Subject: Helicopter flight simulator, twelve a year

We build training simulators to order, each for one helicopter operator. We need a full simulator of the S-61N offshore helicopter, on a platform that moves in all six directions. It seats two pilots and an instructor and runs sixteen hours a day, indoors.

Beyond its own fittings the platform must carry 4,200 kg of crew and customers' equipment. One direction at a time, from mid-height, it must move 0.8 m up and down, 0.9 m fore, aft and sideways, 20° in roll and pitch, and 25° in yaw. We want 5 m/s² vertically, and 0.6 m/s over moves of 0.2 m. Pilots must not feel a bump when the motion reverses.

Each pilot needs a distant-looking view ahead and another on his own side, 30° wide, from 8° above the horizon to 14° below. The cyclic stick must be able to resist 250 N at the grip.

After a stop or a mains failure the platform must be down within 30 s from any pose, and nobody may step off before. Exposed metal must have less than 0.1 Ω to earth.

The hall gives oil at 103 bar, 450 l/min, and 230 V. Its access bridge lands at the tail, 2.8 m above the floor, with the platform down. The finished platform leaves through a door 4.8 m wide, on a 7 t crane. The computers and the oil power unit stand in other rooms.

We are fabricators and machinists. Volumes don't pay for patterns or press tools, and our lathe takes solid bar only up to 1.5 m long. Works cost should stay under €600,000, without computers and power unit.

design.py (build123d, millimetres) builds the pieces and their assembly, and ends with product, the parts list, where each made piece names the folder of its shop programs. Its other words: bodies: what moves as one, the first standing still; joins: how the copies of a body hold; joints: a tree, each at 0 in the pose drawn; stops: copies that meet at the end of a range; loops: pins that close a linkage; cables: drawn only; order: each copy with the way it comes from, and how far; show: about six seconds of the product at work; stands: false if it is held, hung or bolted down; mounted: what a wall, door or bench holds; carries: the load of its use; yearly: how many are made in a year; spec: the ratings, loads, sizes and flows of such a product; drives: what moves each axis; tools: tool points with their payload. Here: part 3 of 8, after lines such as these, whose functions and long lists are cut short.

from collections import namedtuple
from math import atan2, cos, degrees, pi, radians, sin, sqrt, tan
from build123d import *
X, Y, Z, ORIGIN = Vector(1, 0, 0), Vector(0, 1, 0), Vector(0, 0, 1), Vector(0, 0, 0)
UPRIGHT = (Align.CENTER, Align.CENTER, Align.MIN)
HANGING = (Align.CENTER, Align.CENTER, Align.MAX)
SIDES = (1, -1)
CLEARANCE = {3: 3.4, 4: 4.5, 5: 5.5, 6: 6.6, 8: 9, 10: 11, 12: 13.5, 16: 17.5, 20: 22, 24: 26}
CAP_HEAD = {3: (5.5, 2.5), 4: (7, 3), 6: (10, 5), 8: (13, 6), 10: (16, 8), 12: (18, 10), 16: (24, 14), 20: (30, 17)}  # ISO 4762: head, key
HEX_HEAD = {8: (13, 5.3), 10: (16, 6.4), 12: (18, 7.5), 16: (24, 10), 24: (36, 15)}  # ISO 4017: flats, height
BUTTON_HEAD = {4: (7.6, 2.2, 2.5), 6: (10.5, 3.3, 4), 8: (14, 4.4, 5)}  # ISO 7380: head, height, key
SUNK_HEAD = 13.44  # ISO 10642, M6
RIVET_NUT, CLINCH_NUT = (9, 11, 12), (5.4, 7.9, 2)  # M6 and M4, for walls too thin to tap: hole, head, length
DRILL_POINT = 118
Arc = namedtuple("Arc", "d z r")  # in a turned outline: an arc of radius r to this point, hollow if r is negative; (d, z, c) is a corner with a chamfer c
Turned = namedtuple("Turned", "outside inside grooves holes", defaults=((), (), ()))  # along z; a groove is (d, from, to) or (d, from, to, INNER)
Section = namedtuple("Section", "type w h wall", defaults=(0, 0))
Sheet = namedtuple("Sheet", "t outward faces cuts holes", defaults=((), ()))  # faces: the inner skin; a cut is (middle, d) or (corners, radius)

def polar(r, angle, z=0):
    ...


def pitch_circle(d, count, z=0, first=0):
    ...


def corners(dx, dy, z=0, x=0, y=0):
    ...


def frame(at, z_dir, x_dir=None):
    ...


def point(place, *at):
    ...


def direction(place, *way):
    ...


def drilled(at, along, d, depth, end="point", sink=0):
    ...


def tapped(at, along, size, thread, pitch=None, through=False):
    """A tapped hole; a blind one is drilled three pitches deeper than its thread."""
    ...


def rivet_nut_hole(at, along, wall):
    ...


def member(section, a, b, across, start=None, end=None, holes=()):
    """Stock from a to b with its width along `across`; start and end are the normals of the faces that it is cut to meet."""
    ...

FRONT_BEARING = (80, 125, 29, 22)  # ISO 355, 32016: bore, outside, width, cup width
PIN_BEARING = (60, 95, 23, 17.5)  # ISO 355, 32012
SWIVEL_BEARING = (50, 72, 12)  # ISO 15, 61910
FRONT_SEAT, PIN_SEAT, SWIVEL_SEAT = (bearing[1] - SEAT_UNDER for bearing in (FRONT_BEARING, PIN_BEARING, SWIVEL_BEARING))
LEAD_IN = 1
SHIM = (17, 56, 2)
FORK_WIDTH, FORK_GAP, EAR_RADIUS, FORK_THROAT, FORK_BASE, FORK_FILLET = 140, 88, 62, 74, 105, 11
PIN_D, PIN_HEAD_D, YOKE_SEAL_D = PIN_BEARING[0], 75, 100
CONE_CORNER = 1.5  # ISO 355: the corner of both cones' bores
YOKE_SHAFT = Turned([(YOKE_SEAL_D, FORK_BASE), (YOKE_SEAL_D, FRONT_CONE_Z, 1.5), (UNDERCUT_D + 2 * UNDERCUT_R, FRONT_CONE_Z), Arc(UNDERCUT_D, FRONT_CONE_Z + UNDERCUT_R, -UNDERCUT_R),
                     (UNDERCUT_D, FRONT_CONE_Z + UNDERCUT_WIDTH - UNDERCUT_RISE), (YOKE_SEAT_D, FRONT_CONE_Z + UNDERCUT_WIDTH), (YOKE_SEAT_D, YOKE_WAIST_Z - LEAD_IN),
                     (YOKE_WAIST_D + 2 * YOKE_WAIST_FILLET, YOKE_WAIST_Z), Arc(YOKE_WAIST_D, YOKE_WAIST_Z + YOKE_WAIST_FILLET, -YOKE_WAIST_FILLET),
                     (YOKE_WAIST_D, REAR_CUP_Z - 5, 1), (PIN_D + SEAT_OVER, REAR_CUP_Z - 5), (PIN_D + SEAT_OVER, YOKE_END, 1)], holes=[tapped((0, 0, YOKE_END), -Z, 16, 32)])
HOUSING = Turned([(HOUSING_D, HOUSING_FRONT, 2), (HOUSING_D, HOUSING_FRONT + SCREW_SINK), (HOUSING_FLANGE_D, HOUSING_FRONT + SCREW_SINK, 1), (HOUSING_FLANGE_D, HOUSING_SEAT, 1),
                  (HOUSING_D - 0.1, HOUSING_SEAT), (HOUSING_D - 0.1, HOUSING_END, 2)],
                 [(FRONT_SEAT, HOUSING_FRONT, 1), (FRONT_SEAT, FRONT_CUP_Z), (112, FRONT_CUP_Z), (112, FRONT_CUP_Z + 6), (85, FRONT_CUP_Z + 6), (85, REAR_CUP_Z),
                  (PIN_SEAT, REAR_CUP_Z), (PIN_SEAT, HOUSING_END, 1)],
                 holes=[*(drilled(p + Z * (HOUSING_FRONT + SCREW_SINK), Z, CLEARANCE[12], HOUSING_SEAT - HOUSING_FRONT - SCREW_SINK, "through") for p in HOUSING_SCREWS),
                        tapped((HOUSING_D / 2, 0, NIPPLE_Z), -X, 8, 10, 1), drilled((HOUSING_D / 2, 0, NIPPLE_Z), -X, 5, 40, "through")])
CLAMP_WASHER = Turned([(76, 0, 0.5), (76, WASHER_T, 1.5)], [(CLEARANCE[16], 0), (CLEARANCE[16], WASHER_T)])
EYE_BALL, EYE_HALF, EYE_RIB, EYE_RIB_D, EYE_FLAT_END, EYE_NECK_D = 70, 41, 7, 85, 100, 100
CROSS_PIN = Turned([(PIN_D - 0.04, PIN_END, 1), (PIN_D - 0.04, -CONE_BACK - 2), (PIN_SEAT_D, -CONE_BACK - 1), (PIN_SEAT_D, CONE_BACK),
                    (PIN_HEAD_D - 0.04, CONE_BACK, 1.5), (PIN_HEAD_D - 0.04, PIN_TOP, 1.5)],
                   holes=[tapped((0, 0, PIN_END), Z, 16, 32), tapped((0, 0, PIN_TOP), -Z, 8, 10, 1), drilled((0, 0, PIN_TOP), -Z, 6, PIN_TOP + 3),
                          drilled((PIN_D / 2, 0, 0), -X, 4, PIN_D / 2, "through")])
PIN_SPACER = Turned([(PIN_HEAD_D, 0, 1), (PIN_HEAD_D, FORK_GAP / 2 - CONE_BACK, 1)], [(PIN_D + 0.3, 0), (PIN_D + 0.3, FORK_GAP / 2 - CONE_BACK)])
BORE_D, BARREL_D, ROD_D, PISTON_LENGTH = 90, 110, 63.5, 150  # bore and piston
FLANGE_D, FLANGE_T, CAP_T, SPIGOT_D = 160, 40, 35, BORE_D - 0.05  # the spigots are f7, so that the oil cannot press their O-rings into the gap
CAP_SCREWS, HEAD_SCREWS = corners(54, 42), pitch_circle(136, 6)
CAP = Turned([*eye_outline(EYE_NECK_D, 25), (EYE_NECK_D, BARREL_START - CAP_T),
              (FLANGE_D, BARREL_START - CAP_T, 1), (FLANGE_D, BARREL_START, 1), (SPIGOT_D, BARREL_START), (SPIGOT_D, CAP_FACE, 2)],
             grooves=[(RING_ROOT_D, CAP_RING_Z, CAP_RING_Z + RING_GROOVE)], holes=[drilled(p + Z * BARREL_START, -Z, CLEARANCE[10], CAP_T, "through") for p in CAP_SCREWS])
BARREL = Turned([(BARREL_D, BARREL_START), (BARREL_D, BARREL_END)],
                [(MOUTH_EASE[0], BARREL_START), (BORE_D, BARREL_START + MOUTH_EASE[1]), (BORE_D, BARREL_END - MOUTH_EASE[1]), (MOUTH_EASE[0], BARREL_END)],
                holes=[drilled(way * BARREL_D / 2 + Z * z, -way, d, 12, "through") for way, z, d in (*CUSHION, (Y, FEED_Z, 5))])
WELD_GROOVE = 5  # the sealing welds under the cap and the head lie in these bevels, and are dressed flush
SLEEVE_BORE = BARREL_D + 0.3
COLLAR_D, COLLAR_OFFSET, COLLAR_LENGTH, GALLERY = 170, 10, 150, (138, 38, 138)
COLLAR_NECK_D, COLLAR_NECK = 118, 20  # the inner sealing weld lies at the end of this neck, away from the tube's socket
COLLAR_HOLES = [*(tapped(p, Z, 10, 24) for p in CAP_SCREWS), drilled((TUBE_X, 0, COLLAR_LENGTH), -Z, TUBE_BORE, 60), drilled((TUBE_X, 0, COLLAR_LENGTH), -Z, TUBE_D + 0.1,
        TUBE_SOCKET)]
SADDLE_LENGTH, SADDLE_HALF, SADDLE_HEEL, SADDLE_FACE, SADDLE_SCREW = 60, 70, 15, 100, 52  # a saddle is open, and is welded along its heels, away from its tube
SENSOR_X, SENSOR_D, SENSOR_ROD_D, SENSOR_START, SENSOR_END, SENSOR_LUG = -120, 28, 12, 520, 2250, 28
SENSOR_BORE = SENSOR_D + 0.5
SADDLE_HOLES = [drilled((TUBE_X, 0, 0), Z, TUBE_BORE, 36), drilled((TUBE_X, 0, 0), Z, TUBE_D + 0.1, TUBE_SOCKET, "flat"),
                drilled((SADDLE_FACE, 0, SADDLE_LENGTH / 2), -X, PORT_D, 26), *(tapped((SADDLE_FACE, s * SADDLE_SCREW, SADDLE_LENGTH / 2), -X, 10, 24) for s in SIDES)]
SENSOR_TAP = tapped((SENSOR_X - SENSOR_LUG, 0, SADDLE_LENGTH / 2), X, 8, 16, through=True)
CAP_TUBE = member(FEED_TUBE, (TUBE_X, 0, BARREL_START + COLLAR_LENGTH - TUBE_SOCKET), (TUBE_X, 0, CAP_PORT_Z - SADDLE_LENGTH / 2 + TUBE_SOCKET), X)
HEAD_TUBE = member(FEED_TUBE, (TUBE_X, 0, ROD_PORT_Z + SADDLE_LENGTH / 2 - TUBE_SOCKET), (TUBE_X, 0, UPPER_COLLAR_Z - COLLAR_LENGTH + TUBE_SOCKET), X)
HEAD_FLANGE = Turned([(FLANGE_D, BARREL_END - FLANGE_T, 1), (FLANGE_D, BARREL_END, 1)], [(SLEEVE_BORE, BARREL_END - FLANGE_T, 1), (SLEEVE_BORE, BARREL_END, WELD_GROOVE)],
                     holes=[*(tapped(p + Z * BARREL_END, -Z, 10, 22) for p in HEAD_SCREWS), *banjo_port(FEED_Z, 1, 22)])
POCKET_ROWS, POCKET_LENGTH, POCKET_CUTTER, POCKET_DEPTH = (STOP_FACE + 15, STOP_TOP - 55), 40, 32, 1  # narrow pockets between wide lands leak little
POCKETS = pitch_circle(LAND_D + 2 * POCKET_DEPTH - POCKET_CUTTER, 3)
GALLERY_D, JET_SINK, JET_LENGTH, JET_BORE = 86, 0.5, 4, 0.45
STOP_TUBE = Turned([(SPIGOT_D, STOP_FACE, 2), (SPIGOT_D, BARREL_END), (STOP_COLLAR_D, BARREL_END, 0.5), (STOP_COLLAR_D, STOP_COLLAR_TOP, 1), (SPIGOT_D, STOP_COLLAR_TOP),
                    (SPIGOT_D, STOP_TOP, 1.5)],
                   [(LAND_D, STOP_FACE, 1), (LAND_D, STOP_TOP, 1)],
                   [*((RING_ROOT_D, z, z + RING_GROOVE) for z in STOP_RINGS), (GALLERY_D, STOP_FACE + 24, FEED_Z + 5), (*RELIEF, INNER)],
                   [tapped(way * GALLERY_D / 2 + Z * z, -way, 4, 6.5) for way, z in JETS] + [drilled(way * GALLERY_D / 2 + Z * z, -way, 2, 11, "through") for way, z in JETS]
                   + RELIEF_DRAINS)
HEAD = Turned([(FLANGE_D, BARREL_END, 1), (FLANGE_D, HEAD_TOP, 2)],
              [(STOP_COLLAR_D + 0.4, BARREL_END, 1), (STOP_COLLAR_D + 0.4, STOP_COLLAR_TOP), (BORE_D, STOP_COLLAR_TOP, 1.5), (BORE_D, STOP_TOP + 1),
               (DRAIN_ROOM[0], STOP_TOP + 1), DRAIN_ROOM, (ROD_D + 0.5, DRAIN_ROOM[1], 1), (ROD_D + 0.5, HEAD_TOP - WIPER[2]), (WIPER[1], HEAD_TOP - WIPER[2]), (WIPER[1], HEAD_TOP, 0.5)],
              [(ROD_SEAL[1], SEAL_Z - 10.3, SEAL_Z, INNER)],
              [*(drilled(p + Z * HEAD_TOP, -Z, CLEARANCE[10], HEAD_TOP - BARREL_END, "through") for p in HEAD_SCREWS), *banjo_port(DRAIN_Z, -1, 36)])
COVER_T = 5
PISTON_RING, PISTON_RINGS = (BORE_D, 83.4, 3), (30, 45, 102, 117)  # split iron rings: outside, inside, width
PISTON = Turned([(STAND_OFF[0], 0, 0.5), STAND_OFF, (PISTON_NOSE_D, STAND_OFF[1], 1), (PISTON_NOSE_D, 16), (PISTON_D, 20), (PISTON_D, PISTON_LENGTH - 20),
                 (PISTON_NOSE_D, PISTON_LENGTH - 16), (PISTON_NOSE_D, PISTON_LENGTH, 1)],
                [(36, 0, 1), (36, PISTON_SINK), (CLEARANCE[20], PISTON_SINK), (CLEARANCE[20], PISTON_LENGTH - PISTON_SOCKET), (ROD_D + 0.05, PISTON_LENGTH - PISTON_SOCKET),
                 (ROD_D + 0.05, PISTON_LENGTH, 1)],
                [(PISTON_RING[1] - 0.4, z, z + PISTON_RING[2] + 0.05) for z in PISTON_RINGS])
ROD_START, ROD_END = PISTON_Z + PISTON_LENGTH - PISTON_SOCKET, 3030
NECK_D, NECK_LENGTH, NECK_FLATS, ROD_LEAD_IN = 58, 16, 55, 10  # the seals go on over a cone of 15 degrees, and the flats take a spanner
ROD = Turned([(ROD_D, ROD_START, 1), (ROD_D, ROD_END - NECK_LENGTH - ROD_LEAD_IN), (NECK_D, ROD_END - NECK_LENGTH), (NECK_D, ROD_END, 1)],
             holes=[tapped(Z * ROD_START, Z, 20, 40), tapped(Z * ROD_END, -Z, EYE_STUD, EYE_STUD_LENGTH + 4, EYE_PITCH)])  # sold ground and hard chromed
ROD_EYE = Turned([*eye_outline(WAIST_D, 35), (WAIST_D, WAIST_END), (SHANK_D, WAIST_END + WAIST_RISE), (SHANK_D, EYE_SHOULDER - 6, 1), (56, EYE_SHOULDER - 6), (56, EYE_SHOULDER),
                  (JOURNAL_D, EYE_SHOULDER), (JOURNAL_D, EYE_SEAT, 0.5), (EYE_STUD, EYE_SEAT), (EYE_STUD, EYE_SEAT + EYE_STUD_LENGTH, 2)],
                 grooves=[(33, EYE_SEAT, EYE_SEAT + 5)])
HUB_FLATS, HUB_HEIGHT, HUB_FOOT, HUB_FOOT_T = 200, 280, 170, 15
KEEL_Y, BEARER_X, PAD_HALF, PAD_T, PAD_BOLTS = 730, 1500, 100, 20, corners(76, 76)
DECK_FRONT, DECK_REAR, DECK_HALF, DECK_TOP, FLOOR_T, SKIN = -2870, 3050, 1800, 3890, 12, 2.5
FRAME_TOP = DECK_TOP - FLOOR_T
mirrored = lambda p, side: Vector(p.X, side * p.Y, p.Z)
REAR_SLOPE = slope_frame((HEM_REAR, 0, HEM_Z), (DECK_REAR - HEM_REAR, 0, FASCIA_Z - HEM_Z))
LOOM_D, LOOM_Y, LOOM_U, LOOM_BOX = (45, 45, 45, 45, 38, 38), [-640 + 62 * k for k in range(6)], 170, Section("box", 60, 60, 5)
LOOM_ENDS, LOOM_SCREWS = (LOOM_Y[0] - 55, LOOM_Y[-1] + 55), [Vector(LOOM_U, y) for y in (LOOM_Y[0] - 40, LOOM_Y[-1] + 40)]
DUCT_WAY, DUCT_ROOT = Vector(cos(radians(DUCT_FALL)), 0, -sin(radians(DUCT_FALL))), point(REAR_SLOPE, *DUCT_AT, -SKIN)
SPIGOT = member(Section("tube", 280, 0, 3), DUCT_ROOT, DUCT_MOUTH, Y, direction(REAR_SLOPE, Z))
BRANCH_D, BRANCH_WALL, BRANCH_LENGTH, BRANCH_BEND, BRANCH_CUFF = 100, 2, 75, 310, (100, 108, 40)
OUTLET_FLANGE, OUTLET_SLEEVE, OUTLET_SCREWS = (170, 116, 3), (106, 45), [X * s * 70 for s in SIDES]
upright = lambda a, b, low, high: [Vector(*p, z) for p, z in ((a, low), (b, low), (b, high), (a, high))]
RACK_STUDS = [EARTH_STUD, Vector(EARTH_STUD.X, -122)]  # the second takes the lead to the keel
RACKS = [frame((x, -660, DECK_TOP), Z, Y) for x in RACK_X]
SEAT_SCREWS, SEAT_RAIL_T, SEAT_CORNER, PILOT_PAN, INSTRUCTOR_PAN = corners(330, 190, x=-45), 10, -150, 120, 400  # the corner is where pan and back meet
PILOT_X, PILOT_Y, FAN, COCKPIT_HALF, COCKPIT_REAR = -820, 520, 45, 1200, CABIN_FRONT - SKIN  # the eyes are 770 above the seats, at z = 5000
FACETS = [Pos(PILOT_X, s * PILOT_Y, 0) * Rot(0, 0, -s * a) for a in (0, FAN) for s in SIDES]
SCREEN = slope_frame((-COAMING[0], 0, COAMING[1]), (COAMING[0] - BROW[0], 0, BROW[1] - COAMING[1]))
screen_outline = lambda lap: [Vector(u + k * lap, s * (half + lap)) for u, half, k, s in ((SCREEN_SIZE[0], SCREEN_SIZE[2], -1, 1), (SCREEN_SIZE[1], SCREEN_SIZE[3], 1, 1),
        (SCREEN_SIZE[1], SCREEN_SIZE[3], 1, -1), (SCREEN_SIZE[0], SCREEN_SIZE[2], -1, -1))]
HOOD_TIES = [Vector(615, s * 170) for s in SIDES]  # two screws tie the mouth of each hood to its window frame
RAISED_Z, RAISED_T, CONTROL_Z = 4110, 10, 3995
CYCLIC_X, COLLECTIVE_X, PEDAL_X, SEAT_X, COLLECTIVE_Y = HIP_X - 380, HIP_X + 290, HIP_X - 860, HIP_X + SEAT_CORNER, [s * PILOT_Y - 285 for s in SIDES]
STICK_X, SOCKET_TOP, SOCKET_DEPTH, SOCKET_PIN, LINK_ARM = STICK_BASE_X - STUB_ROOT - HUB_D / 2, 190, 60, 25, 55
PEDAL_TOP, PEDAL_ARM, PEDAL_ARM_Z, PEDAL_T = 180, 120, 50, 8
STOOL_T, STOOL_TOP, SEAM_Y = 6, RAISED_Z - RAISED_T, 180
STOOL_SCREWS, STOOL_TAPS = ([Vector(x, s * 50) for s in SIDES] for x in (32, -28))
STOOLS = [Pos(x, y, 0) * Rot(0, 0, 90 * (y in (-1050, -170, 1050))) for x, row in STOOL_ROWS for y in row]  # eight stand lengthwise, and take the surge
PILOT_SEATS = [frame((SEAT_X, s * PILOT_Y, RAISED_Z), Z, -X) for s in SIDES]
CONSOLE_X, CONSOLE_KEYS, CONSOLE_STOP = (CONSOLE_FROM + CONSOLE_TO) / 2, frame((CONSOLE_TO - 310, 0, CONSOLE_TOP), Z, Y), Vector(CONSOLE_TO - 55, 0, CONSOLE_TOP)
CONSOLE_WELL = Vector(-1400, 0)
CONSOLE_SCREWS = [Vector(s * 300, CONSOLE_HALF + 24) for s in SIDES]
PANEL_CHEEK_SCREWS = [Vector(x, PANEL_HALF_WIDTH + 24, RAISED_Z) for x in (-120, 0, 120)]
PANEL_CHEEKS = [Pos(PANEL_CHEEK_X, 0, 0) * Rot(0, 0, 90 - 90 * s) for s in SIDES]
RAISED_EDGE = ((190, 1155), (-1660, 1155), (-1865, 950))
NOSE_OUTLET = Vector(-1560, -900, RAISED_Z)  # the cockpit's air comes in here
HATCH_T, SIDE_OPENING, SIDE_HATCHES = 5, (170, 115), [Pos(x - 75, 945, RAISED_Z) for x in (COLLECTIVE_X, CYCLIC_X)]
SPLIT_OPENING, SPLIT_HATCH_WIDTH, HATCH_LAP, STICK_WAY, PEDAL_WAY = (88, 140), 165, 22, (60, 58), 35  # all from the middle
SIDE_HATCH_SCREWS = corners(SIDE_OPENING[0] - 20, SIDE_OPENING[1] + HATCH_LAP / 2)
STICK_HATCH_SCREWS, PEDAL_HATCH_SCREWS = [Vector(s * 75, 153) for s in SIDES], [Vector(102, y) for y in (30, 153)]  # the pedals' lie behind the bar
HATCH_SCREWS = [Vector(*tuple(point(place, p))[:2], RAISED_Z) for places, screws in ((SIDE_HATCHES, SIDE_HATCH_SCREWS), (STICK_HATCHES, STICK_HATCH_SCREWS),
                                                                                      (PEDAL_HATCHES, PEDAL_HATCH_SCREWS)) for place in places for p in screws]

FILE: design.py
def split_hatch(front, back, notch, screws):
    """One half, with its seam on y = 0."""
    outline = [(-front, 0), (-notch[0], 0), (-notch[0], notch[1]), notch, (notch[0], 0), (back, 0), (back, SPLIT_HATCH_WIDTH), (-front, SPLIT_HATCH_WIDTH)]
    return Sheet(HATCH_T, Z, [[Vector(p) for p in outline]], [(p, CLEARANCE[6]) for p in screws])


FLOOR_HATCH = Sheet(HATCH_T, Z, [corners(*(half + HATCH_LAP for half in SIDE_OPENING))], [(p, CLEARANCE[6]) for p in SIDE_HATCH_SCREWS])
STICK_HATCH, PEDAL_HATCH = split_hatch(100, 100, STICK_WAY, STICK_HATCH_SCREWS), split_hatch(100, 114, (PEDAL_WAY, PEDAL_WAY), PEDAL_HATCH_SCREWS)
RAISED_CUTS = [(corners(*STICK_WAY, RAISED_Z, STICK_X, -PILOT_Y), 15), (Vector(PEDAL_X, -PILOT_Y, RAISED_Z), 2 * PEDAL_WAY),
               *((corners(52, 32, RAISED_Z, COLLECTIVE_X, y), 10) for y in COLLECTIVE_Y), (CONSOLE_WELL + Z * RAISED_Z, 98), (NOSE_OUTLET, BRANCH_D + 4),
               *((corners(*SPLIT_OPENING, RAISED_Z, x, PILOT_Y), 20) for x in (STICK_X, PEDAL_X)),
               *(([point(place, p) for p in corners(*SIDE_OPENING)], 20) for place in SIDE_HATCHES)]
RAISED_HOLES = [*(drilled(point(place, p + Z * RAISED_Z), -Z, CLEARANCE[6], RAISED_T, "through", SUNK_HEAD) for place in STOOLS for p in STOOL_TAPS),
                *(tapped(p, -Z, 8, RAISED_T, through=True) for p in (*(point(seat, q) for seat in PILOT_SEATS for q in SEAT_SCREWS), *(NOSE_OUTLET + q for q in OUTLET_SCREWS))),
                *(tapped(p, -Z, 6, RAISED_T, through=True) for p in (*(mirrored(q, s) + Vector(CONSOLE_X, 0, RAISED_Z) for s in SIDES for q in CONSOLE_SCREWS),
                                                                     *(point(place, q) for place in PANEL_CHEEKS for q in PANEL_CHEEK_SCREWS), *HATCH_SCREWS))]


def raised_panel(side):
    """The part of the raised floor on one side of its seam."""
    seam, own = SEAM_Y + side, lambda p: side * (p.Y - SEAM_Y) > 0
    outline = [Vector(RAISED_EDGE[0][0], seam, RAISED_Z), *(Vector(x, side * y, RAISED_Z) for x, y in RAISED_EDGE), Vector(RAISED_EDGE[-1][0], seam, RAISED_Z)]
    return Sheet(RAISED_T, -Z, [outline], [(at, size) for at, size in RAISED_CUTS if own(at[0] if isinstance(at, list) else at)], [h for h in RAISED_HOLES if own(h.at)])


RAISED_FLOOR, RIGHT_RAISED_FLOOR = raised_panel(-1), raised_panel(1)

PEDAL_ARM_HOLES = [tapped(X * PEDAL_ARM, Z, 8, 12, through=True)]

# ---- Four displays, each in the frame of its facet. HOOD is the middle of a hood's back: x toward the pilots, z up the back
HOOD_TILT, HOOD_HALF_HEIGHT, HOOD_CHIN, HOOD_GAP, MOUTH_GAP, LID_T = 12, 440, -200, 14, 20, 6
HOOD = Pos(-1180, 0, 4800) * Rot(0, -HOOD_TILT, 0)  # its x axis passes 50 over the eye; inside it is painted matt black
FLANK = {s: Vector(sin(radians(FAN / 2)), s * cos(radians(FAN / 2))) for s in SIDES}  # the normals of its two flanks


def on_flank(p, side, inset=0):
    """The point of a hood's flank beside p."""
    return Vector(p.X, side * (-p.X * tan(radians(FAN / 2)) - (HOOD_GAP + inset) / cos(radians(FAN / 2))), p.Z)


def on_mouth(w):
    """The mouth lies parallel to the windscreen."""
    back, inward, normal = point(HOOD, Z * w), direction(HOOD, X), direction(SCREEN, Z)
    return back + inward * ((SCREEN.position - back).dot(normal) + MOUTH_GAP) / inward.dot(normal)


HOOD_PROFILE = [point(HOOD, -Z * HOOD_HALF_HEIGHT), on_mouth(HOOD_CHIN), on_mouth(HOOD_HALF_HEIGHT), point(HOOD, Z * HOOD_HALF_HEIGHT)]
hood_strip = lambda a, b, inset=0: [on_flank(p, s, inset) for s, p in ((1, a), (-1, a), (-1, b), (1, b))]
HOOD_FLANK = Sheet(SKIN, Y, [[on_flank(p, 1) for p in HOOD_PROFILE]])
HOOD_FRONT = Sheet(SKIN, X, [hood_strip(*HOOD_PROFILE[1:3]), hood_strip(*HOOD_PROFILE[:2])], [([point(SCREEN, p + Z * MOUTH_GAP) for p in screen_outline(0)], 40)],
                   [rivet_nut_hole(point(SCREEN, p + Z * (MOUTH_GAP - SKIN)), direction(SCREEN, Z), SKIN) for p in HOOD_TIES])
# Optics: a cathode ray tube looks down on a beamsplitter at 45 degrees, in front of a concave mirror
# Its face lies just inside the focus, and the mirror's axis MIRROR_DROP under the hood's, which lifts the image: 34 degrees across, from 10 above the horizon to 16 below
MIRROR_R, MIRROR_SIZE, MIRROR_T, MIRROR_BOSS, MIRROR_SHIM = 1270, (780, 620), 10, 25, (6.4, 20, 2)  # peeled to suit, the three shims set tilt and focus
MIRROR_DROP, MIRROR_RISE = 70, 90  # from the boss down to the sphere's axis, and up to the middle of the glass
SPLITTER_U, TUBE_SHIFT, TUBE_FACE, TUBE_SCREWS = 260, 32, (320, 420), corners(178, 170)
TUBE_SUNK, TUBE_FUNNEL = 70, ((10, 300, 400), (45, 170, 200), (130, 70, 70))  # its face hangs this far under its lugs; height, depth and width of its funnel
TUBE_YOKE, TUBE_NECK = (110, 115, 60), (36, 255)
TUBE_SEAT = HOOD * Pos(SPLITTER_U + TUBE_SHIFT, 0, HOOD_HALF_HEIGHT)
# A low shroud is screwed to the lid over the tube's rim. On it stands the cowl, which narrows toward the pilots and covers the funnel and the neck
on_lid = lambda u, w, y=0: point(HOOD, u, y, HOOD_HALF_HEIGHT + LID_T + w)
SHROUD_FROM, SHROUD_TO, SHROUD_HALVES, SHROUD_HEIGHT, SHROUD_FLANGE = 45, 495, (250, 222), 50, 32
COWL_FROM, COWL_TO, COWL_HALVES, COWL_HEIGHTS = 52, 395, (243, 120), (235, 300)
SHROUD_SIDE = [(u, w, half) for end, half, out in zip((SHROUD_FROM, SHROUD_TO), SHROUD_HALVES, (-1, 1))
               for u, w in ((end + out * SHROUD_FLANGE, 0), (end, 0), (end, SHROUD_HEIGHT))[::-out]]
COWL_SIDE = [(u, w, half) for u, top, half, out in zip((COWL_FROM, COWL_TO), COWL_HEIGHTS, COWL_HALVES, (-1, 1)) for w in (SHROUD_HEIGHT + SKIN, top)[::-out]]
cowl_strips = lambda side, order: [[on_lid(u, w, s * half) for s, (u, w, half) in ((1, side[k]), (-1, side[k]), (-1, side[k + 1]), (1, side[k + 1]))] for k in order]
COWL_SCREWS = [on_lid(u, 0, s * (half - 45)) for u, half in zip((SHROUD_FROM - 19, SHROUD_TO + 19), SHROUD_HALVES) for s in SIDES]
COWL_WAY, COWL_MOUTH = direction(HOOD, X), on_lid(COWL_TO, TUBE_YOKE[1] + TUBE_YOKE[2] / 2)  # the tube's cable leaves here
SHROUD = Sheet(SKIN, Z, cowl_strips(SHROUD_SIDE, (2, 1, 3, 0, 4)),
               [*((p, 7.5) for p in COWL_SCREWS), ([on_lid(p.X, SHROUD_HEIGHT, p.Y) for p in corners(92, 106, x=SPLITTER_U + TUBE_SHIFT)], 8)])
SHROUD_END = Sheet(SKIN, Y, [[on_lid(*p) for p in SHROUD_SIDE[1:5]]])
COWL = Sheet(SKIN, Z, cowl_strips(COWL_SIDE, (1, 0, 2)), [(COWL_MOUTH, 38)])
COWL_END = Sheet(SKIN, Y, [[on_lid(*p) for p in COWL_SIDE]])
HOOD_LID = Sheet(LID_T, Z, [hood_strip(HOOD_PROFILE[2], HOOD_PROFILE[3], -SKIN)], [([point(TUBE_SEAT, p) for p in corners(TUBE_FACE[0] / 2 + 2, TUBE_FACE[1] / 2 + 2)], 40)],
                 [tapped(p, direction(HOOD, Z), 6, LID_T, through=True) for p in (*(point(TUBE_SEAT, q) for q in TUBE_SCREWS),
                         *(q - direction(HOOD, Z) * LID_T for q in COWL_SCREWS))])
GLASS = HOOD * Pos(SPLITTER_U, 0, 0) * Rot(0, -45, 0)  # x up the beamsplitter, z out of its upper face
GLASS_ENDS, GLASS_T, LEDGE = (-245, 410), 6, Section("box", 25, 25, 2)
GLASS_OUTLINE = [GLASS.inverse() * Pos(p) for p in hood_strip(*(point(GLASS, X * u) for u in GLASS_ENDS), 22)]
LEDGES = [member(LEDGE, *(on_flank(point(GLASS, u, 0, -LEDGE.h / 2), s) for s in SIDES), direction(GLASS, X), FLANK[1], FLANK[-1])
          for u in (GLASS_ENDS[0] + 15, GLASS_ENDS[1] - 15)]
# The frame round the back, its cover and its legs
BACK_BOX, BACK_COVER_T = Section("box", 40, 40, 3), 3
back_corner = lambda s, k: point(HOOD, -BACK_BOX.w / 2, s * (on_flank(HOOD_PROFILE[3 if k > 0 else 0], 1).Y - 16), k * (HOOD_HALF_HEIGHT - 16))
BACK_RING = [back_corner(1, 1), back_corner(-1, 1), back_corner(-1, -1), back_corner(1, -1)]
# The mirror sits on a plate between two ribs inside the cover, and the cover is screwed on at their ends
RIB_Y, MIRROR_PLATE_T, MIRROR_SEAT = 125, 15, HOOD * frame(-X * BACK_BOX.w, X, Z)
BACK_SCREWS = {k: [point(HOOD, -BACK_BOX.w, s * y, k * (HOOD_HALF_HEIGHT - 16)) for s in SIDES for y in (RIB_Y, 380)] for k in SIDES}
MIRROR_SCREWS = [point(MIRROR_SEAT, p) for p in pitch_circle(160, 3)]
MIRROR_TAPS = [p + X * MIRROR_DROP for p in pitch_circle(160, 3)]
MIRROR_RIB = member(BACK_BOX, *(point(HOOD, -BACK_BOX.w / 2, 0, k * (HOOD_HALF_HEIGHT - BACK_BOX.w)) for k in (-1, 1)), direction(HOOD, X))
MIRROR_PLATE = Sheet(MIRROR_PLATE_T, Z, [corners(110, RIB_Y - BACK_BOX.w / 2)], holes=[drilled(p, Z, CLEARANCE[6], MIRROR_PLATE_T, "through") for p in pitch_circle(160, 3)])


def back_bar(k, holes=()):
    a, b, c, d = (BACK_RING[(k + n) % 4] for n in (-1, 0, 1, 2))
    way = (c - b).normalized()
    return member(BACK_BOX, b, c, direction(HOOD, X), (b - a).normalized() + way, way + (d - c).normalized(), [rivet_nut_hole(p, direction(HOOD, X), BACK_BOX.wall) for p in holes])


BACK_BARS = [back_bar(0, BACK_SCREWS[1]), back_bar(1), back_bar(2, BACK_SCREWS[-1]), back_bar(3)]
BACK_COVER = Sheet(BACK_COVER_T, -X, [[point(HOOD, -BACK_BOX.w, s * (back_corner(1, k).Y + 14), k * (HOOD_HALF_HEIGHT + 1)) for s, k in ((1, 1), (-1, 1), (-1, -1), (1, -1))]],
                   [(p, CLEARANCE[6]) for p in BACK_SCREWS[1] + BACK_SCREWS[-1] + MIRROR_SCREWS])
LEG_BAR, LEG_FOOT_T, LEG_TOP = Section("rect", 30, 30), 10, point(HOOD, -BACK_BOX.w / 2, 0, -HOOD_HALF_HEIGHT - 4)
# A forward display stands on two upright legs and two that rake forward; a side display on a raked leg inboard, and on a leg and a stay outboard
LEG_FEET, STAY_FOOT = {"Outer leg": Vector(-1300, 330), "Inner leg": Vector(LEG_TOP.X, 405), "Raked leg": Vector(-1610, 360)}, Vector(-1000, 500)
display_leg = lambda foot, y: member(LEG_BAR, foot + Z * (DECK_TOP + LEG_FOOT_T), LEG_TOP + Y * y, Y if y == foot.Y else direction(HOOD, X), Z, direction(HOOD, Z))
DISPLAY_LEGS = {name: display_leg(foot, foot.Y) for name, foot in LEG_FEET.items()}
DISPLAY_STAYS = {s: display_leg(mirrored(STAY_FOOT, s), s * 395) for s in SIDES}
LEG_SCREWS = [Y * 40 * s for s in SIDES]
LEG_FOOT = Sheet(LEG_FOOT_T, Z, [corners(28, 56)], [(p, 10) for p in LEG_SCREWS])
# A post and an arm beside the cockpit steady each side display
GANTRY_BOX, GANTRY_Y, GANTRY_Z, GANTRY_FOOT_X, GANTRY_HEAD_X, GANTRY_SCREWS = Section("box", 60, 60, 3), 1300, 5245, -1110, -920, [X * 55 * s for s in SIDES]
GANTRY_POST = member(GANTRY_BOX, (GANTRY_FOOT_X, 0, DECK_TOP + LEG_FOOT_T), (GANTRY_HEAD_X, 0, GANTRY_Z - GANTRY_BOX.h / 2), Y, Z, Z)
OUTER_FLANK = direction(FACETS[2], FLANK[1])
GANTRY_ARM = member(GANTRY_BOX, (GANTRY_HEAD_X + 45, 0, GANTRY_Z), (PILOT_X + (SKIN - HOOD_GAP - (GANTRY_Y - PILOT_Y) * OUTER_FLANK.Y) / OUTER_FLANK.X, 0, GANTRY_Z), Y,
                    end=OUTER_FLANK)
GANTRY_FOOT = Sheet(LEG_FOOT_T, Z, [corners(72, 40)], [(p, 10) for p in GANTRY_SCREWS])
BRACE_BAR, BRACE_Z = Section("round", 20), {"gantry": 4180, "leg": 4045}  # two braces tie each stay to the gantry's post and to the outer leg


def brace(z, side, *ends):
    """A bar at the height z between two members of the right-hand display; an end is (the member's place, the way to its face, how far that is)."""
    at = [point(place, Vector(way) * half) for place, way, half in ends]
    at = [p + direction(end[0], Z) * (z - p.Z) / direction(end[0], Z).Z for p, end in zip(at, ends)]
    return member(BRACE_BAR, *(mirrored(p, side) for p in at), Z, *(mirrored(direction(place, way), side) for place, way, _ in ends))


on_stay = lambda s: (FACETS[2] * DISPLAY_STAYS[1].place, X * s, LEG_BAR.w / 2)
GANTRY_BRACES = {s: brace(BRACE_Z["gantry"], s, on_stay(1), (Pos(0, GANTRY_Y, 0) * GANTRY_POST.place, X, GANTRY_BOX.w / 2)) for s in SIDES}
LEG_BRACES = {s: brace(BRACE_Z["leg"], s, on_stay(-1), (FACETS[2] * DISPLAY_LEGS["Outer leg"].place, -Y, LEG_BAR.h / 2)) for s in SIDES}

# ---- Services: the cable loop and the air duct hang between the rear skirt and a stand on the floor
LOOM_T, LOOM_DROP, LOOM_HOLE, GROMMET_PLAY = 20, 55, 52, 8
LOOM_CLAMP = REAR_SLOPE * frame((LOOM_U - LOOM_T / 2, 0, -SKIN), X, Y)  # x along the clamp, -y away from the skirt
LOOM_CLAMP_HOLES = [drilled((p.Y, 0, LOOM_T / 2), -Y, CLEARANCE[10], LOOM_DROP, "through") for p in LOOM_SCREWS]
STAND_AT, STAND_TOP, STAND_PLATE_T, STAND_BOX = Vector(6000, -800), 4300, 15, Section("box", 100, 100, 5)
LOOP_TAIL = 2300  # the loop rises this far straight up to its sockets, which leaves it a metre of slack at the farthest pose
STAND_ANCHORS = corners(210, 380)
STAND_FOOT = Sheet(HUB_FOOT_T, Z, [corners(260, 430)], [(p, CLEARANCE[16]) for p in STAND_ANCHORS])
STAND_POST = member(STAND_BOX, Z * HUB_FOOT_T, Z * STAND_TOP, X)
# Under its sockets the loop is held by a second clamp, and bends over a drum when the platform draws it away
STAND_CLAMP_Z, CLAMP_BAR_T, STAND_LOOM_Y = STAND_TOP - 550, 20, (LOOM_ENDS[0] - STAND_AT.Y - 10, LOOM_ENDS[1] - STAND_AT.Y + 10)
STAND_CLAMP = frame((-STAND_BOX.w / 2 - CLAMP_BAR_T, -STAND_AT.Y, STAND_CLAMP_Z + LOOM_T / 2), -Z, Y)
STAND_LOOM_X, CLAMP_BAR_AT = -STAND_BOX.w / 2 - CLAMP_BAR_T - LOOM_DROP, Vector(-(STAND_BOX.w + CLAMP_BAR_T) / 2, 0, STAND_CLAMP_Z)
CLAMP_BAR = member(Section("rect", CLAMP_BAR_T, 60), *(CLAMP_BAR_AT + Y * y for y in STAND_LOOM_Y), X,
                   holes=[tapped(CLAMP_BAR_AT + Vector(-CLAMP_BAR_T / 2, p.Y - STAND_AT.Y), X, 10, CLAMP_BAR_T, through=True) for p in LOOM_SCREWS])
DRUM_AT = Vector(STAND_LOOM_X - max(LOOM_D) / 2 - SPIGOT.section.w / 2, 0, STAND_CLAMP_Z - 200)
DRUM_WAY, DRUM_ARM_T = (DRUM_AT - CLAMP_BAR_AT).normalized(), 10
LOOM_DRUM = member(SPIGOT.section, *(DRUM_AT + Y * y for y in STAND_LOOM_Y), X)
DRUM_ARM = member(Section("rect", DRUM_ARM_T, 60), CLAMP_BAR_AT - DRUM_WAY * 35, DRUM_AT + DRUM_WAY * SPIGOT.section.w / 2, Y)
STAND_DUCT = Vector(-220, DUCT_ROOT.Y - STAND_AT.Y, STAND_TOP)
STAND_SOCKETS = [Vector(STAND_LOOM_X - 75 * (k % 2), y - STAND_AT.Y, STAND_TOP) for k, y in enumerate(LOOM_Y)]
STAND_HEAD = Sheet(STAND_PLATE_T, Z, [corners(240, 480, STAND_TOP, -160, 50)], [(STAND_DUCT, 260)], [tapped(p, Z, 36, STAND_PLATE_T, 2, True) for p in STAND_SOCKETS])
STAND_SPIGOT = member(SPIGOT.section, STAND_DUCT, STAND_DUCT - Z * 120, X)
FLOOR_SOCKETS = [*(Vector(-120, y, 215) for y in (-110, -30)), *(Vector(-120, y, 215) for y in (60, 140, 220))]
STAND_PANEL = Sheet(STAND_PLATE_T, X, [upright((-120, 280), (-120, -170), HUB_FOOT_T, 280)], holes=[tapped(p, X, 36, STAND_PLATE_T, 2, True) for p in FLOOR_SOCKETS])
STAND_STOP = Vector(STAND_BOX.w / 2, 430, 1200)  # a stop button for those on the floor
STOP_PLATE = Sheet(3, X, [upright((STAND_STOP.X, 300), (STAND_STOP.X, STAND_STOP.Y + 50), STAND_STOP.Z - 50, STAND_STOP.Z + 50)], [(STAND_STOP, 22.5)])
LOADER_BLOCK, LOADER_BLOCK_SCREWS, LOADER_COILS = Vector(-155, 440, FRAME_TOP), corners(110, 40), [Vector(-175, 0, -z) for z in (170, 230)]

# ---- Protective earth. Weld studs go on to bare metal, and are capped for painting; floor studs go into bare threads, with contact grease
BOND_D, MAIN_EARTH_D = 5, 10  # leads of 6 and 16 mm2
STUD_NUTS, STUD_LUG, STUD_TOP, STUD_COLLAR = 14, 17, 22, (12, 3)
BOND_Z, BOND_REACH = DECK_TOP + 60, 120  # a weld stud's height on what stands on the floor, and how far from it the floor stud stands
PLATE_BOND_Y, WALL_BOND_Y, SIDE_BOND_X, ROOF_BOND_Y, COCKPIT_BOND_X, COCKPIT_BOND_WAY = -300, 1100, -700, 600, -150, polar(1, 25)
KEEL_STUD_X, KEEL_STUD_Y = [*(point(rack, RACK_STUDS[1]).X for rack in RACKS), 2220], 30 - KEEL_Y  # on the left keel: one for each rack, and one for the main earth lead
EARTH_WAY = drilled(((LOOM_Y[0] + LOOM_Y[1]) / 2, -20), Z, 16, LOOM_T, "through")  # where that lead passes the loom's clamps
STAND_POST_Y = 330
STAND_STUD, HALL_STUD, BASE_STUD = Vector(0, STAND_POST_Y - STAND_BOX.w / 2, 4000), Vector(200, 0, HUB_FOOT_T), Vector(-220, 300, HUB_FOOT_T)
HUB_STUD = polar(145, 15, HUB_FOOT_T)


# ======================================================================== features
def cut_holes(holes):
    """Drills, taps and countersinks the part that is being built."""
    kinds = {}
    for h in holes:
        kinds.setdefault(h[2:], []).append(h)
    for alike in kinds.values():
        h = alike[0]
        with Locations(*(frame(each.at, each.along) for each in alike)):
            Cylinder(h.d / 2, h.depth, align=UPRIGHT, mode=Mode.SUBTRACT)
            if h.tap:
                Cylinder(h.tap / 2, h.thread, align=UPRIGHT, mode=Mode.SUBTRACT)
            if h.sink:
                Cone(h.sink / 2, 0, h.sink / 2, align=UPRIGHT, mode=Mode.SUBTRACT)
        if h.end == "point":
            with Locations(*(frame(each.at + each.along * h.depth, each.along) for each in alike)):
                Cone(h.d / 2, 0, h.d / 2 / tan(radians(DRILL_POINT / 2)), align=UPRIGHT, mode=Mode.SUBTRACT)


def boss(d, at, along, length, mode=Mode.ADD, flats=False):
    """A round or hexagon boss on the part that is being built."""
    with BuildSketch() as face:
        RegularPolygon(d / 2, 6, major_radius=False) if flats else Circle(d / 2)
    extrude(frame(at, along) * face.sketch, length, dir=Vector(along), mode=mode)


def ease(d, at, inward, size=LEAD_IN):
    """Chamfers the mouth of a bore in the part that is being built."""
    with Locations(frame(at, inward)):
        Cone(d / 2 + size, d / 2, size, align=UPRIGHT, mode=Mode.SUBTRACT)


def block(low, high, mode=Mode.ADD):
    low, high = Vector(low), Vector(high)
    with Locations((low + high) / 2):
        Box(*(abs(v) for v in high - low), mode=mode)


def half_section(shape):
    """A turned piece's outline, once round: (d, z) points and arcs, with the chamfers drawn in."""
    inside = list(shape.inside) or [(0, shape.outside[0][1]), (0, shape.outside[-1][1])]
    ring = [p for p in [*shape.outside, *inside[::-1]]]
    ring = [p for k, p in enumerate(ring) if tuple(p[:2]) != tuple(ring[k - 1][:2]) or isinstance(p, Arc)]
    out = []
    for k, p in enumerate(ring):
        if len(p) == 3 and not isinstance(p, Arc):
            for q in (ring[k - 1], ring[(k + 1) % len(ring)]):
                step = Vector((q[0] - p[0]) / 2, q[1] - p[1]).normalized() * p[2]
                out.append((p[0] + 2 * step.X, p[1] + step.Y))
        elif not (out and tuple(out[-1][:2]) == tuple(p[:2])):
            out.append(p)
    return out


def revolve_turned(shape):
    """Revolves a turned outline with its grooves, then cuts its holes, in the part that is being built."""
    ring = half_section(shape)
    with BuildSketch(Plane.XZ) as section:
        with BuildLine():
            for p, q in zip(ring, ring[1:] + ring[:1]):
                a, b = (p[0] / 2, p[1]), (q[0] / 2, q[1])
                if a != b:
                    RadiusArc(a, b, -q.r) if isinstance(q, Arc) else Line(a, b)
        make_face()
        for d, low, high, *inner in shape.grooves:
            with Locations((d / 2, low)):
                Rectangle(d / 2, high - low, align=(Align.MAX if inner else Align.MIN, Align.MIN), mode=Mode.SUBTRACT)
    revolve(section.sketch, Axis.Z)
    cut_holes(shape.holes)


def extrude_member(bar):
    """Extrudes a length of stock, saws its ends and drills it, in the part that is being built."""
    kind, w, h, wall = bar.section
    with BuildSketch(Plane.XY.offset(-2 * (w + h))) as section:
        if kind == "box":
            RectangleRounded(w, h, 1.5 * wall)
            RectangleRounded(w - 2 * wall, h - 2 * wall, 0.5 * wall, mode=Mode.SUBTRACT)
        elif kind == "angle":
            Polygon((0, 0), (w, 0), (w, wall), (wall, wall), (wall, h), (0, h), align=None)
        elif kind == "rect":
            Rectangle(w, h)
        elif kind == "hex":
            RegularPolygon(w / 2, 6, major_radius=False)
        else:
            Circle(w / 2)
            if kind == "tube":
                Circle(w / 2 - wall, mode=Mode.SUBTRACT)
    extrude(section.sketch, bar.length + 4 * (w + h))
    for z, (mitre, bevel), keep in ((0, bar.start, Keep.TOP), (bar.length, bar.end, Keep.BOTTOM)):
        split(bisect_by=Plane((0, 0, z), z_dir=(-tan(radians(mitre)), -tan(radians(bevel)), 1)), keep=keep)
    cut_holes(bar.holes)


def sweep_bent(tube):
    """Sweeps a bent tube or rod and drills it, in the part that is being built."""
    with BuildLine() as path:
        FilletPolyline(*tube.points, radius=tube.radius)
    with BuildSketch(Plane(tube.points[0], z_dir=Vector(tube.points[1]) - Vector(tube.points[0]))) as section:
        Circle(tube.d / 2)
        if tube.wall:
            Circle(tube.d / 2 - tube.wall, mode=Mode.SUBTRACT)
    sweep(section.sketch, path.wire())
    cut_holes(tube.holes)


Fold = namedtuple("Fold", "parent child a b angle setback")  # a to b: the parent's edge; angle: + where the metal is outside the bend


def inner_radius(sheet):
    return sheet.t * (1.5 if sheet.t >= 8 else 1)


def flats_and_folds(sheet):
    """Each flat of a folded sheet as (plane, outline, cuts), cut back to its bends, and the folds between them."""
    faces, planes, folds, back = [[Vector(p) for p in face] for face in sheet.faces], [], [], {}
    edges = lambda face: list(zip(face, face[1:] + face[:1]))
    normal = lambda face: sum((p.cross(q) for p, q in edges(face)), ORIGIN).normalized()
    for j, face in enumerate(faces):
        shared = [(i, k, a, b) for i in range(j) for k, (a, b) in enumerate(edges(faces[i])) if a in face and b in face]
        if (shared[0][2:] in edges(face)) if j else normal(face).dot(Vector(sheet.outward)) < 0:
            face.reverse()
        planes.append(Plane(face[0], x_dir=face[1] - face[0], z_dir=normal(face)))
        if j:
            i, k, a, b = shared[0]
            angle = atan2(planes[j].z_dir.dot((b - a).normalized().cross(planes[i].z_dir)), planes[j].z_dir.dot(planes[i].z_dir))
            back[i, k] = back[j, face.index(b)] = (inner_radius(sheet) + sheet.t * (angle <= 0)) * tan(abs(angle) / 2)
            folds.append((i, k, j, face.index(b), degrees(angle)))
    flats = []
    for i, (face, plane) in enumerate(zip(faces, planes)):
        outline = []
        for k, p in enumerate(face):
            before, after = (p - face[k - 1]).normalized(), (face[(k + 1) % len(face)] - p).normalized()
            turn = before.cross(after).dot(plane.z_dir)
            outline.append(p + (after * back.get((i, (k - 1) % len(face)), 0) - before * back.get((i, k), 0)) / turn)
        lies_in = lambda at: abs(plane.to_local_coords(Vector(at[0] if isinstance(at, list) else at)).Z) < 0.1
        flats.append((plane, outline, [cut for cut in sheet.cuts if lies_in(cut[0])]))
    bends = []
    for i, k, j, m, angle in folds:
        (a, b), (c, d) = edges(flats[i][1])[k], edges(flats[j][1])[m]
        along = (b - a).normalized()
        bends.append(Fold(i, j, a + along * max((d - a).dot(along), 0), b + along * min((c - b).dot(along), 0), angle, back[i, k]))
    return flats, bends


def flat_sketch(plane, outline, cuts):
    own = lambda p: tuple(plane.to_local_coords(Vector(p)))[:2]
    with BuildSketch() as flat:
        Polygon(*map(own, outline), align=None)
        for at, size in cuts:
            if isinstance(at, list):
                with BuildLine():
                    FilletPolyline(*map(own, at), radius=size, close=True)
                make_face(mode=Mode.SUBTRACT)
            else:
                with Locations(own(at)):
                    Circle(size / 2, mode=Mode.SUBTRACT)
    return flat.sketch


def fold_sheet(sheet):
    """Extrudes the flats of a folded sheet, revolves its bends and drills it, in the part that is being built."""
    flats, folds = flats_and_folds(sheet)
    extrude(flats[0][0] * flat_sketch(*flats[0]), sheet.t, dir=flats[0][0].z_dir)
    for fold in folds:
        up, along = flats[fold.parent][0].z_dir * sheet.t, fold.b - fold.a
        radius = up.normalized() * inner_radius(sheet)
        edge = Face(Wire.make_polygon([fold.a, fold.b, fold.b + up, fold.a + up]))
        revolve(edge, Axis(fold.a - radius, along) if fold.angle > 0 else Axis(fold.a + up + radius, -along), abs(fold.angle))
        plane = flats[fold.child][0]
        extrude(plane * flat_sketch(*flats[fold.child]), sheet.t, dir=plane.z_dir)
    cut_holes(sheet.holes)


# ======================================================================== standard parts
def cap_screw(size, length):
    head, key = CAP_HEAD[size]
    with BuildPart() as screw:
        Cylinder(size / 2, length, align=HANGING)
        Cylinder(head / 2, size, align=UPRIGHT)
        boss(key, Z * size, -Z, 0.55 * size, Mode.SUBTRACT, flats=True)
    return screw.part


def hex_bolt(size, length):
    with BuildPart() as bolt:
        Cylinder(size / 2, length, align=HANGING)
        boss(HEX_HEAD[size][0], ORIGIN, Z, HEX_HEAD[size][1], flats=True)
    return bolt.part


def button_screw(size, length):
    head, height, key = BUTTON_HEAD[size]
    with BuildPart() as screw:
        revolve_turned(Turned([(size, -length), (size, 0), (head, 0), (head, 0.2 * height), (0.6 * head, height)]))
        boss(key, Z * height, -Z, 0.6 * height, Mode.SUBTRACT, flats=True)
    return screw.part


def sunk_screw(size, length):
    with BuildPart() as screw:
        revolve_turned(Turned([(size, -length), (size, (size - SUNK_HEAD) / 2), (SUNK_HEAD, 0)]))
        boss(4, ORIGIN, -Z, 2.5, Mode.SUBTRACT, flats=True)
    return screw.part


def hex_nut(size, flats, height):
    with BuildPart() as nut:
        boss(flats, ORIGIN, Z, height, flats=True)
        Hole(size / 2)
    return nut.part


def make_rivet_nut():
    """As it is set: its countersunk head is flush with z = 0."""
    hole, head, length = RIVET_NUT
    with BuildPart() as nut:
        revolve_turned(Turned([(hole, -length, 0.4), (hole, (hole - head) / 2), (head, 0)], [(6, -length), (6, 6.5 - length), (7.2, 6.5 - length), (7.2, 0)]))
    return nut.part


def make_clinch_nut():
    hole, head, length = CLINCH_NUT
    with BuildPart() as nut:
        revolve_turned(Turned([(hole, -0.9), (hole, 0), (head, 0), (head, length)], [(4, -0.9), (4, length)]))
    return nut.part


def o_ring(bore, cord):
    with BuildPart() as ring:
        Torus((bore + cord) / 2, cord / 2)
    return ring.part


def taper_cup(bore, outside, width, cup_width):
    """The outer ring of a tapered roller bearing, its back on z = 0."""
    race = outside - 0.37 * (outside - bore)
    with BuildPart() as cup:
        revolve_turned(Turned([(outside, 0, 1), (outside, cup_width)], [(race, 0), (race + 2 * cup_width * tan(radians(15)), cup_width)]))
    return cup.part


def taper_cone(bore, outside, width, cup_width):
    """The inner ring with its rollers, its back at z = width."""
    room = outside - bore
    rollers = lambda z: (outside - 0.37 * room - 0.08 + 2 * z * tan(radians(15)), z)
    with BuildPart() as cone:
        revolve_turned(Turned([(bore + 0.28 * room, 0), (bore + 0.28 * room, 1.5), rollers(2.5), rollers(width - 5), (bore + 0.48 * room, width - 3), (bore + 0.48 * room, width)],
                              [(bore, 0), (bore, width, CONE_CORNER)]))
    return cone.part


def lip_seal(shaft, outside, width):
    """A lip seal with its back on z = 0."""
    at = lambda across, along: (shaft + across * (outside - shaft), along * width)
    with BuildPart() as seal:
        revolve_turned(Turned([at(0.93, 0), at(1, 0.1), at(1, 0.9), at(0.93, 1)], [at(0.2, 0), at(0, 0.72), at(0.2, 0.95), at(0.35, 0.9), at(0.35, 0.3), at(0.72, 0.3),
                at(0.72, 1)]))
    return seal.part


# ======================================================================== universal joints
def make_yoke():
    with BuildPart() as yoke:
        with BuildSketch(Plane.YZ):
            Circle(EAR_RADIUS)
            Rectangle(2 * EAR_RADIUS, FORK_BASE, align=(Align.CENTER, Align.MIN))
        extrude(amount=FORK_WIDTH / 2, both=True)
        with BuildSketch(Plane.XZ):
            with Locations((0, FORK_THROAT)):
                RectangleRounded(FORK_GAP, 3 * FORK_THROAT, FORK_FILLET, align=(Align.CENTER, Align.MAX))
        extrude(amount=EAR_RADIUS, both=True, mode=Mode.SUBTRACT)
        for d, way in ((PIN_HEAD_D, X), (PIN_D, -X)):
            boss(d, ORIGIN, way, FORK_WIDTH, Mode.SUBTRACT)
            ease(d, way * FORK_WIDTH / 2, -way)
        revolve_turned(YOKE_SHAFT)
    return yoke.part


def make_yoke_housing():
    with BuildPart() as housing:
        revolve_turned(HOUSING)
    return housing.part


def make_clamp_washer():
    with BuildPart() as washer:
        revolve_turned(CLAMP_WASHER)
    return washer.part


def make_cross_pin():
    with BuildPart() as pin:
        revolve_turned(CROSS_PIN)
    return pin.part


def make_pin_spacer():
    with BuildPart() as spacer:
        revolve_turned(PIN_SPACER)
    return spacer.part


def make_cup_32016():
    return taper_cup(*FRONT_BEARING)


def make_cone_32016():
    return taper_cone(*FRONT_BEARING)


def make_cup_32012():
    return taper_cup(*PIN_BEARING)


def make_cone_32012():
    return taper_cone(*PIN_BEARING)


def make_inner_ring_61910():
    bore, outside, width = SWIVEL_BEARING
    with BuildPart() as ring:
        revolve_turned(Turned([(57, 0), (57, width)], [(bore, 0, 0.3), (bore, width, 0.3)]))
    return ring.part


def make_outer_ring_61910():
    """With its balls and shields."""
    bore, outside, width = SWIVEL_BEARING
    with BuildPart() as ring:
        revolve_turned(Turned([(outside, 0, 0.3), (outside, width, 0.3)], [(66, 0), (66, 0.5), (57.05, 0.5), (57.05, width - 0.5), (66, width - 0.5), (66, width)]))
    return ring.part


def make_yoke_seal():
    return lip_seal(YOKE_SEAL_D, FRONT_BEARING[1], 12)


def make_eye_seal():
    return lip_seal(PIN_HEAD_D, PIN_BEARING[1], 10)


def plain_ring(bore, outside, length):
    with BuildPart() as ring:
        Cylinder(outside / 2, length, align=UPRIGHT)
        Hole(bore / 2)
    return ring.part


def make_bearing_shim():
    return plain_ring(*SHIM)


def make_end_cover():
    with BuildPart() as cover:
        revolve_turned(Turned([(94, 0), (95, 1), (95, 10)], [(91, 0), (91, 8), (0, 8), (0, 10)]))
    return cover.part


def make_grease_nipple():
    with BuildPart() as nipple:
        revolve_turned(Turned([(8, -5.5), (8, 3), (5, 3), (5, 6), (6.5, 7), (6.5, 8), (4.5, 10)]))
        boss(9, ORIGIN, Z, 3, flats=True)
    return nipple.part


# ======================================================================== jack
def cut_eye():
    """The flats and the two bearing seats of a jack's eye, about x."""
    for s in SIDES:
        block((s * EYE_HALF, -EYE_BALL, -EYE_BALL), (s * 2 * EYE_BALL, EYE_BALL, EYE_FLAT_END), Mode.SUBTRACT)
        boss(PIN_SEAT, X * s * EYE_RIB, X * s, EYE_BALL, Mode.SUBTRACT)
        ease(PIN_SEAT, X * s * EYE_HALF, -X * s)
    boss(EYE_RIB_D, -X * EYE_BALL, X, 2 * EYE_BALL, Mode.SUBTRACT)

def make_cap():
    with BuildPart() as cap:
        revolve_turned(CAP)
        cut_eye()
    return cap.part


def make_rod_eye():
    with BuildPart() as eye:
        revolve_turned(ROD_EYE)
        cut_eye()
    return eye.part


def make_barrel():
    with BuildPart() as barrel:
        revolve_turned(BARREL)
    return barrel.part


def make_port_collar():
    with BuildPart() as collar:
        with BuildSketch():
            with Locations((COLLAR_OFFSET, 0)):
                Circle(COLLAR_D / 2)
            Circle(SLEEVE_BORE / 2, mode=Mode.SUBTRACT)
        extrude(amount=COLLAR_LENGTH)
        with BuildSketch(Plane.XY.offset(COLLAR_LENGTH)):
            Circle(COLLAR_NECK_D / 2)
            Circle(SLEEVE_BORE / 2, mode=Mode.SUBTRACT)
        extrude(amount=COLLAR_NECK)
        boss(GALLERY[0], Z * GALLERY[1], Z, GALLERY[2] - GALLERY[1], Mode.SUBTRACT)
        ease(SLEEVE_BORE, ORIGIN, Z, WELD_GROOVE)
        cut_holes(COLLAR_HOLES)
    return collar.part


def make_valve_saddle():
    with BuildPart() as saddle:
        with BuildSketch():
            with Locations((SADDLE_HEEL, 0)):
                Rectangle(SADDLE_FACE - SADDLE_HEEL, 2 * SADDLE_HALF, align=(Align.MIN, Align.CENTER))
            Circle(SLEEVE_BORE / 2, mode=Mode.SUBTRACT)
        extrude(amount=SADDLE_LENGTH)
        cut_holes(SADDLE_HOLES)
    return saddle.part


def make_sensor_lug():
    """Two are welded on the barrel, with a bar through both, and hold the transducer's tube."""
    with BuildPart() as lug:
        with BuildSketch():
            SlotCenterPoint((SENSOR_X / 2, 0), (SENSOR_X, 0), 2 * SENSOR_LUG)
            Circle(SLEEVE_BORE / 2, mode=Mode.SUBTRACT)
            with Locations((SENSOR_X, 0)):
                Circle(SENSOR_BORE / 2, mode=Mode.SUBTRACT)
        extrude(amount=SADDLE_LENGTH)
        cut_holes([SENSOR_TAP])
    return lug.part


def make_cap_tube():
    with BuildPart() as tube:
        extrude_member(CAP_TUBE)
    return tube.part


def make_head_tube():
    with BuildPart() as tube:
        extrude_member(HEAD_TUBE)
    return tube.part


def make_head_flange():
    with BuildPart() as flange:
        revolve_turned(HEAD_FLANGE)
    return flange.part


def make_stop_tube():
    with BuildPart() as tube:
        revolve_turned(STOP_TUBE)
        with Locations(*(p + Z * z for p in POCKETS for z in POCKET_ROWS)):
            Cylinder(POCKET_CUTTER / 2, POCKET_LENGTH, align=UPRIGHT, mode=Mode.SUBTRACT)
    return tube.part


def make_restrictor():
    with BuildPart() as restrictor:
        revolve_turned(Turned([(4, -JET_LENGTH, 0.3), (4, 0)], [(JET_BORE, -JET_LENGTH), (JET_BORE, -2), (2, -2), (2, 0)]))
    return restrictor.part


def make_head():
    with BuildPart() as head:
        revolve_turned(HEAD)
    return head.part


def make_head_cover():
    """Keeps the wiper in and steadies the top of the position transducer."""
    with BuildPart() as cover:
        with BuildSketch():
            Circle(FLANGE_D / 2)
            SlotCenterPoint((SENSOR_X / 2, 0), (SENSOR_X, 0), 2 * SENSOR_LUG)
            Circle(ROD_D / 2 + 3, mode=Mode.SUBTRACT)
            with Locations(*HEAD_SCREWS):
                Circle(CLEARANCE[10] / 2, mode=Mode.SUBTRACT)
            with Locations((SENSOR_X, 0)):
                Circle(SENSOR_D / 2 + 0.5, mode=Mode.SUBTRACT)
        extrude(amount=COVER_T)
    return cover.part


def make_piston():
    with BuildPart() as piston:
        revolve_turned(PISTON)
    return piston.part


def make_piston_ring():
    with BuildPart() as ring:
        revolve_turned(Turned([(PISTON_RING[0], 0), (PISTON_RING[0], PISTON_RING[2])], [(PISTON_RING[1], 0), (PISTON_RING[1], PISTON_RING[2])]))
        block((0, -0.1, 0), (BORE_D, 0.1, PISTON_RING[2]), Mode.SUBTRACT)
    return ring.part


def make_rod():
    with BuildPart() as rod:
        revolve_turned(ROD)
        for s in SIDES:
            block((s * NECK_FLATS / 2, -ROD_D, ROD_END - NECK_LENGTH), (s * ROD_D, ROD_D, ROD_END), Mode.SUBTRACT)
    return rod.part
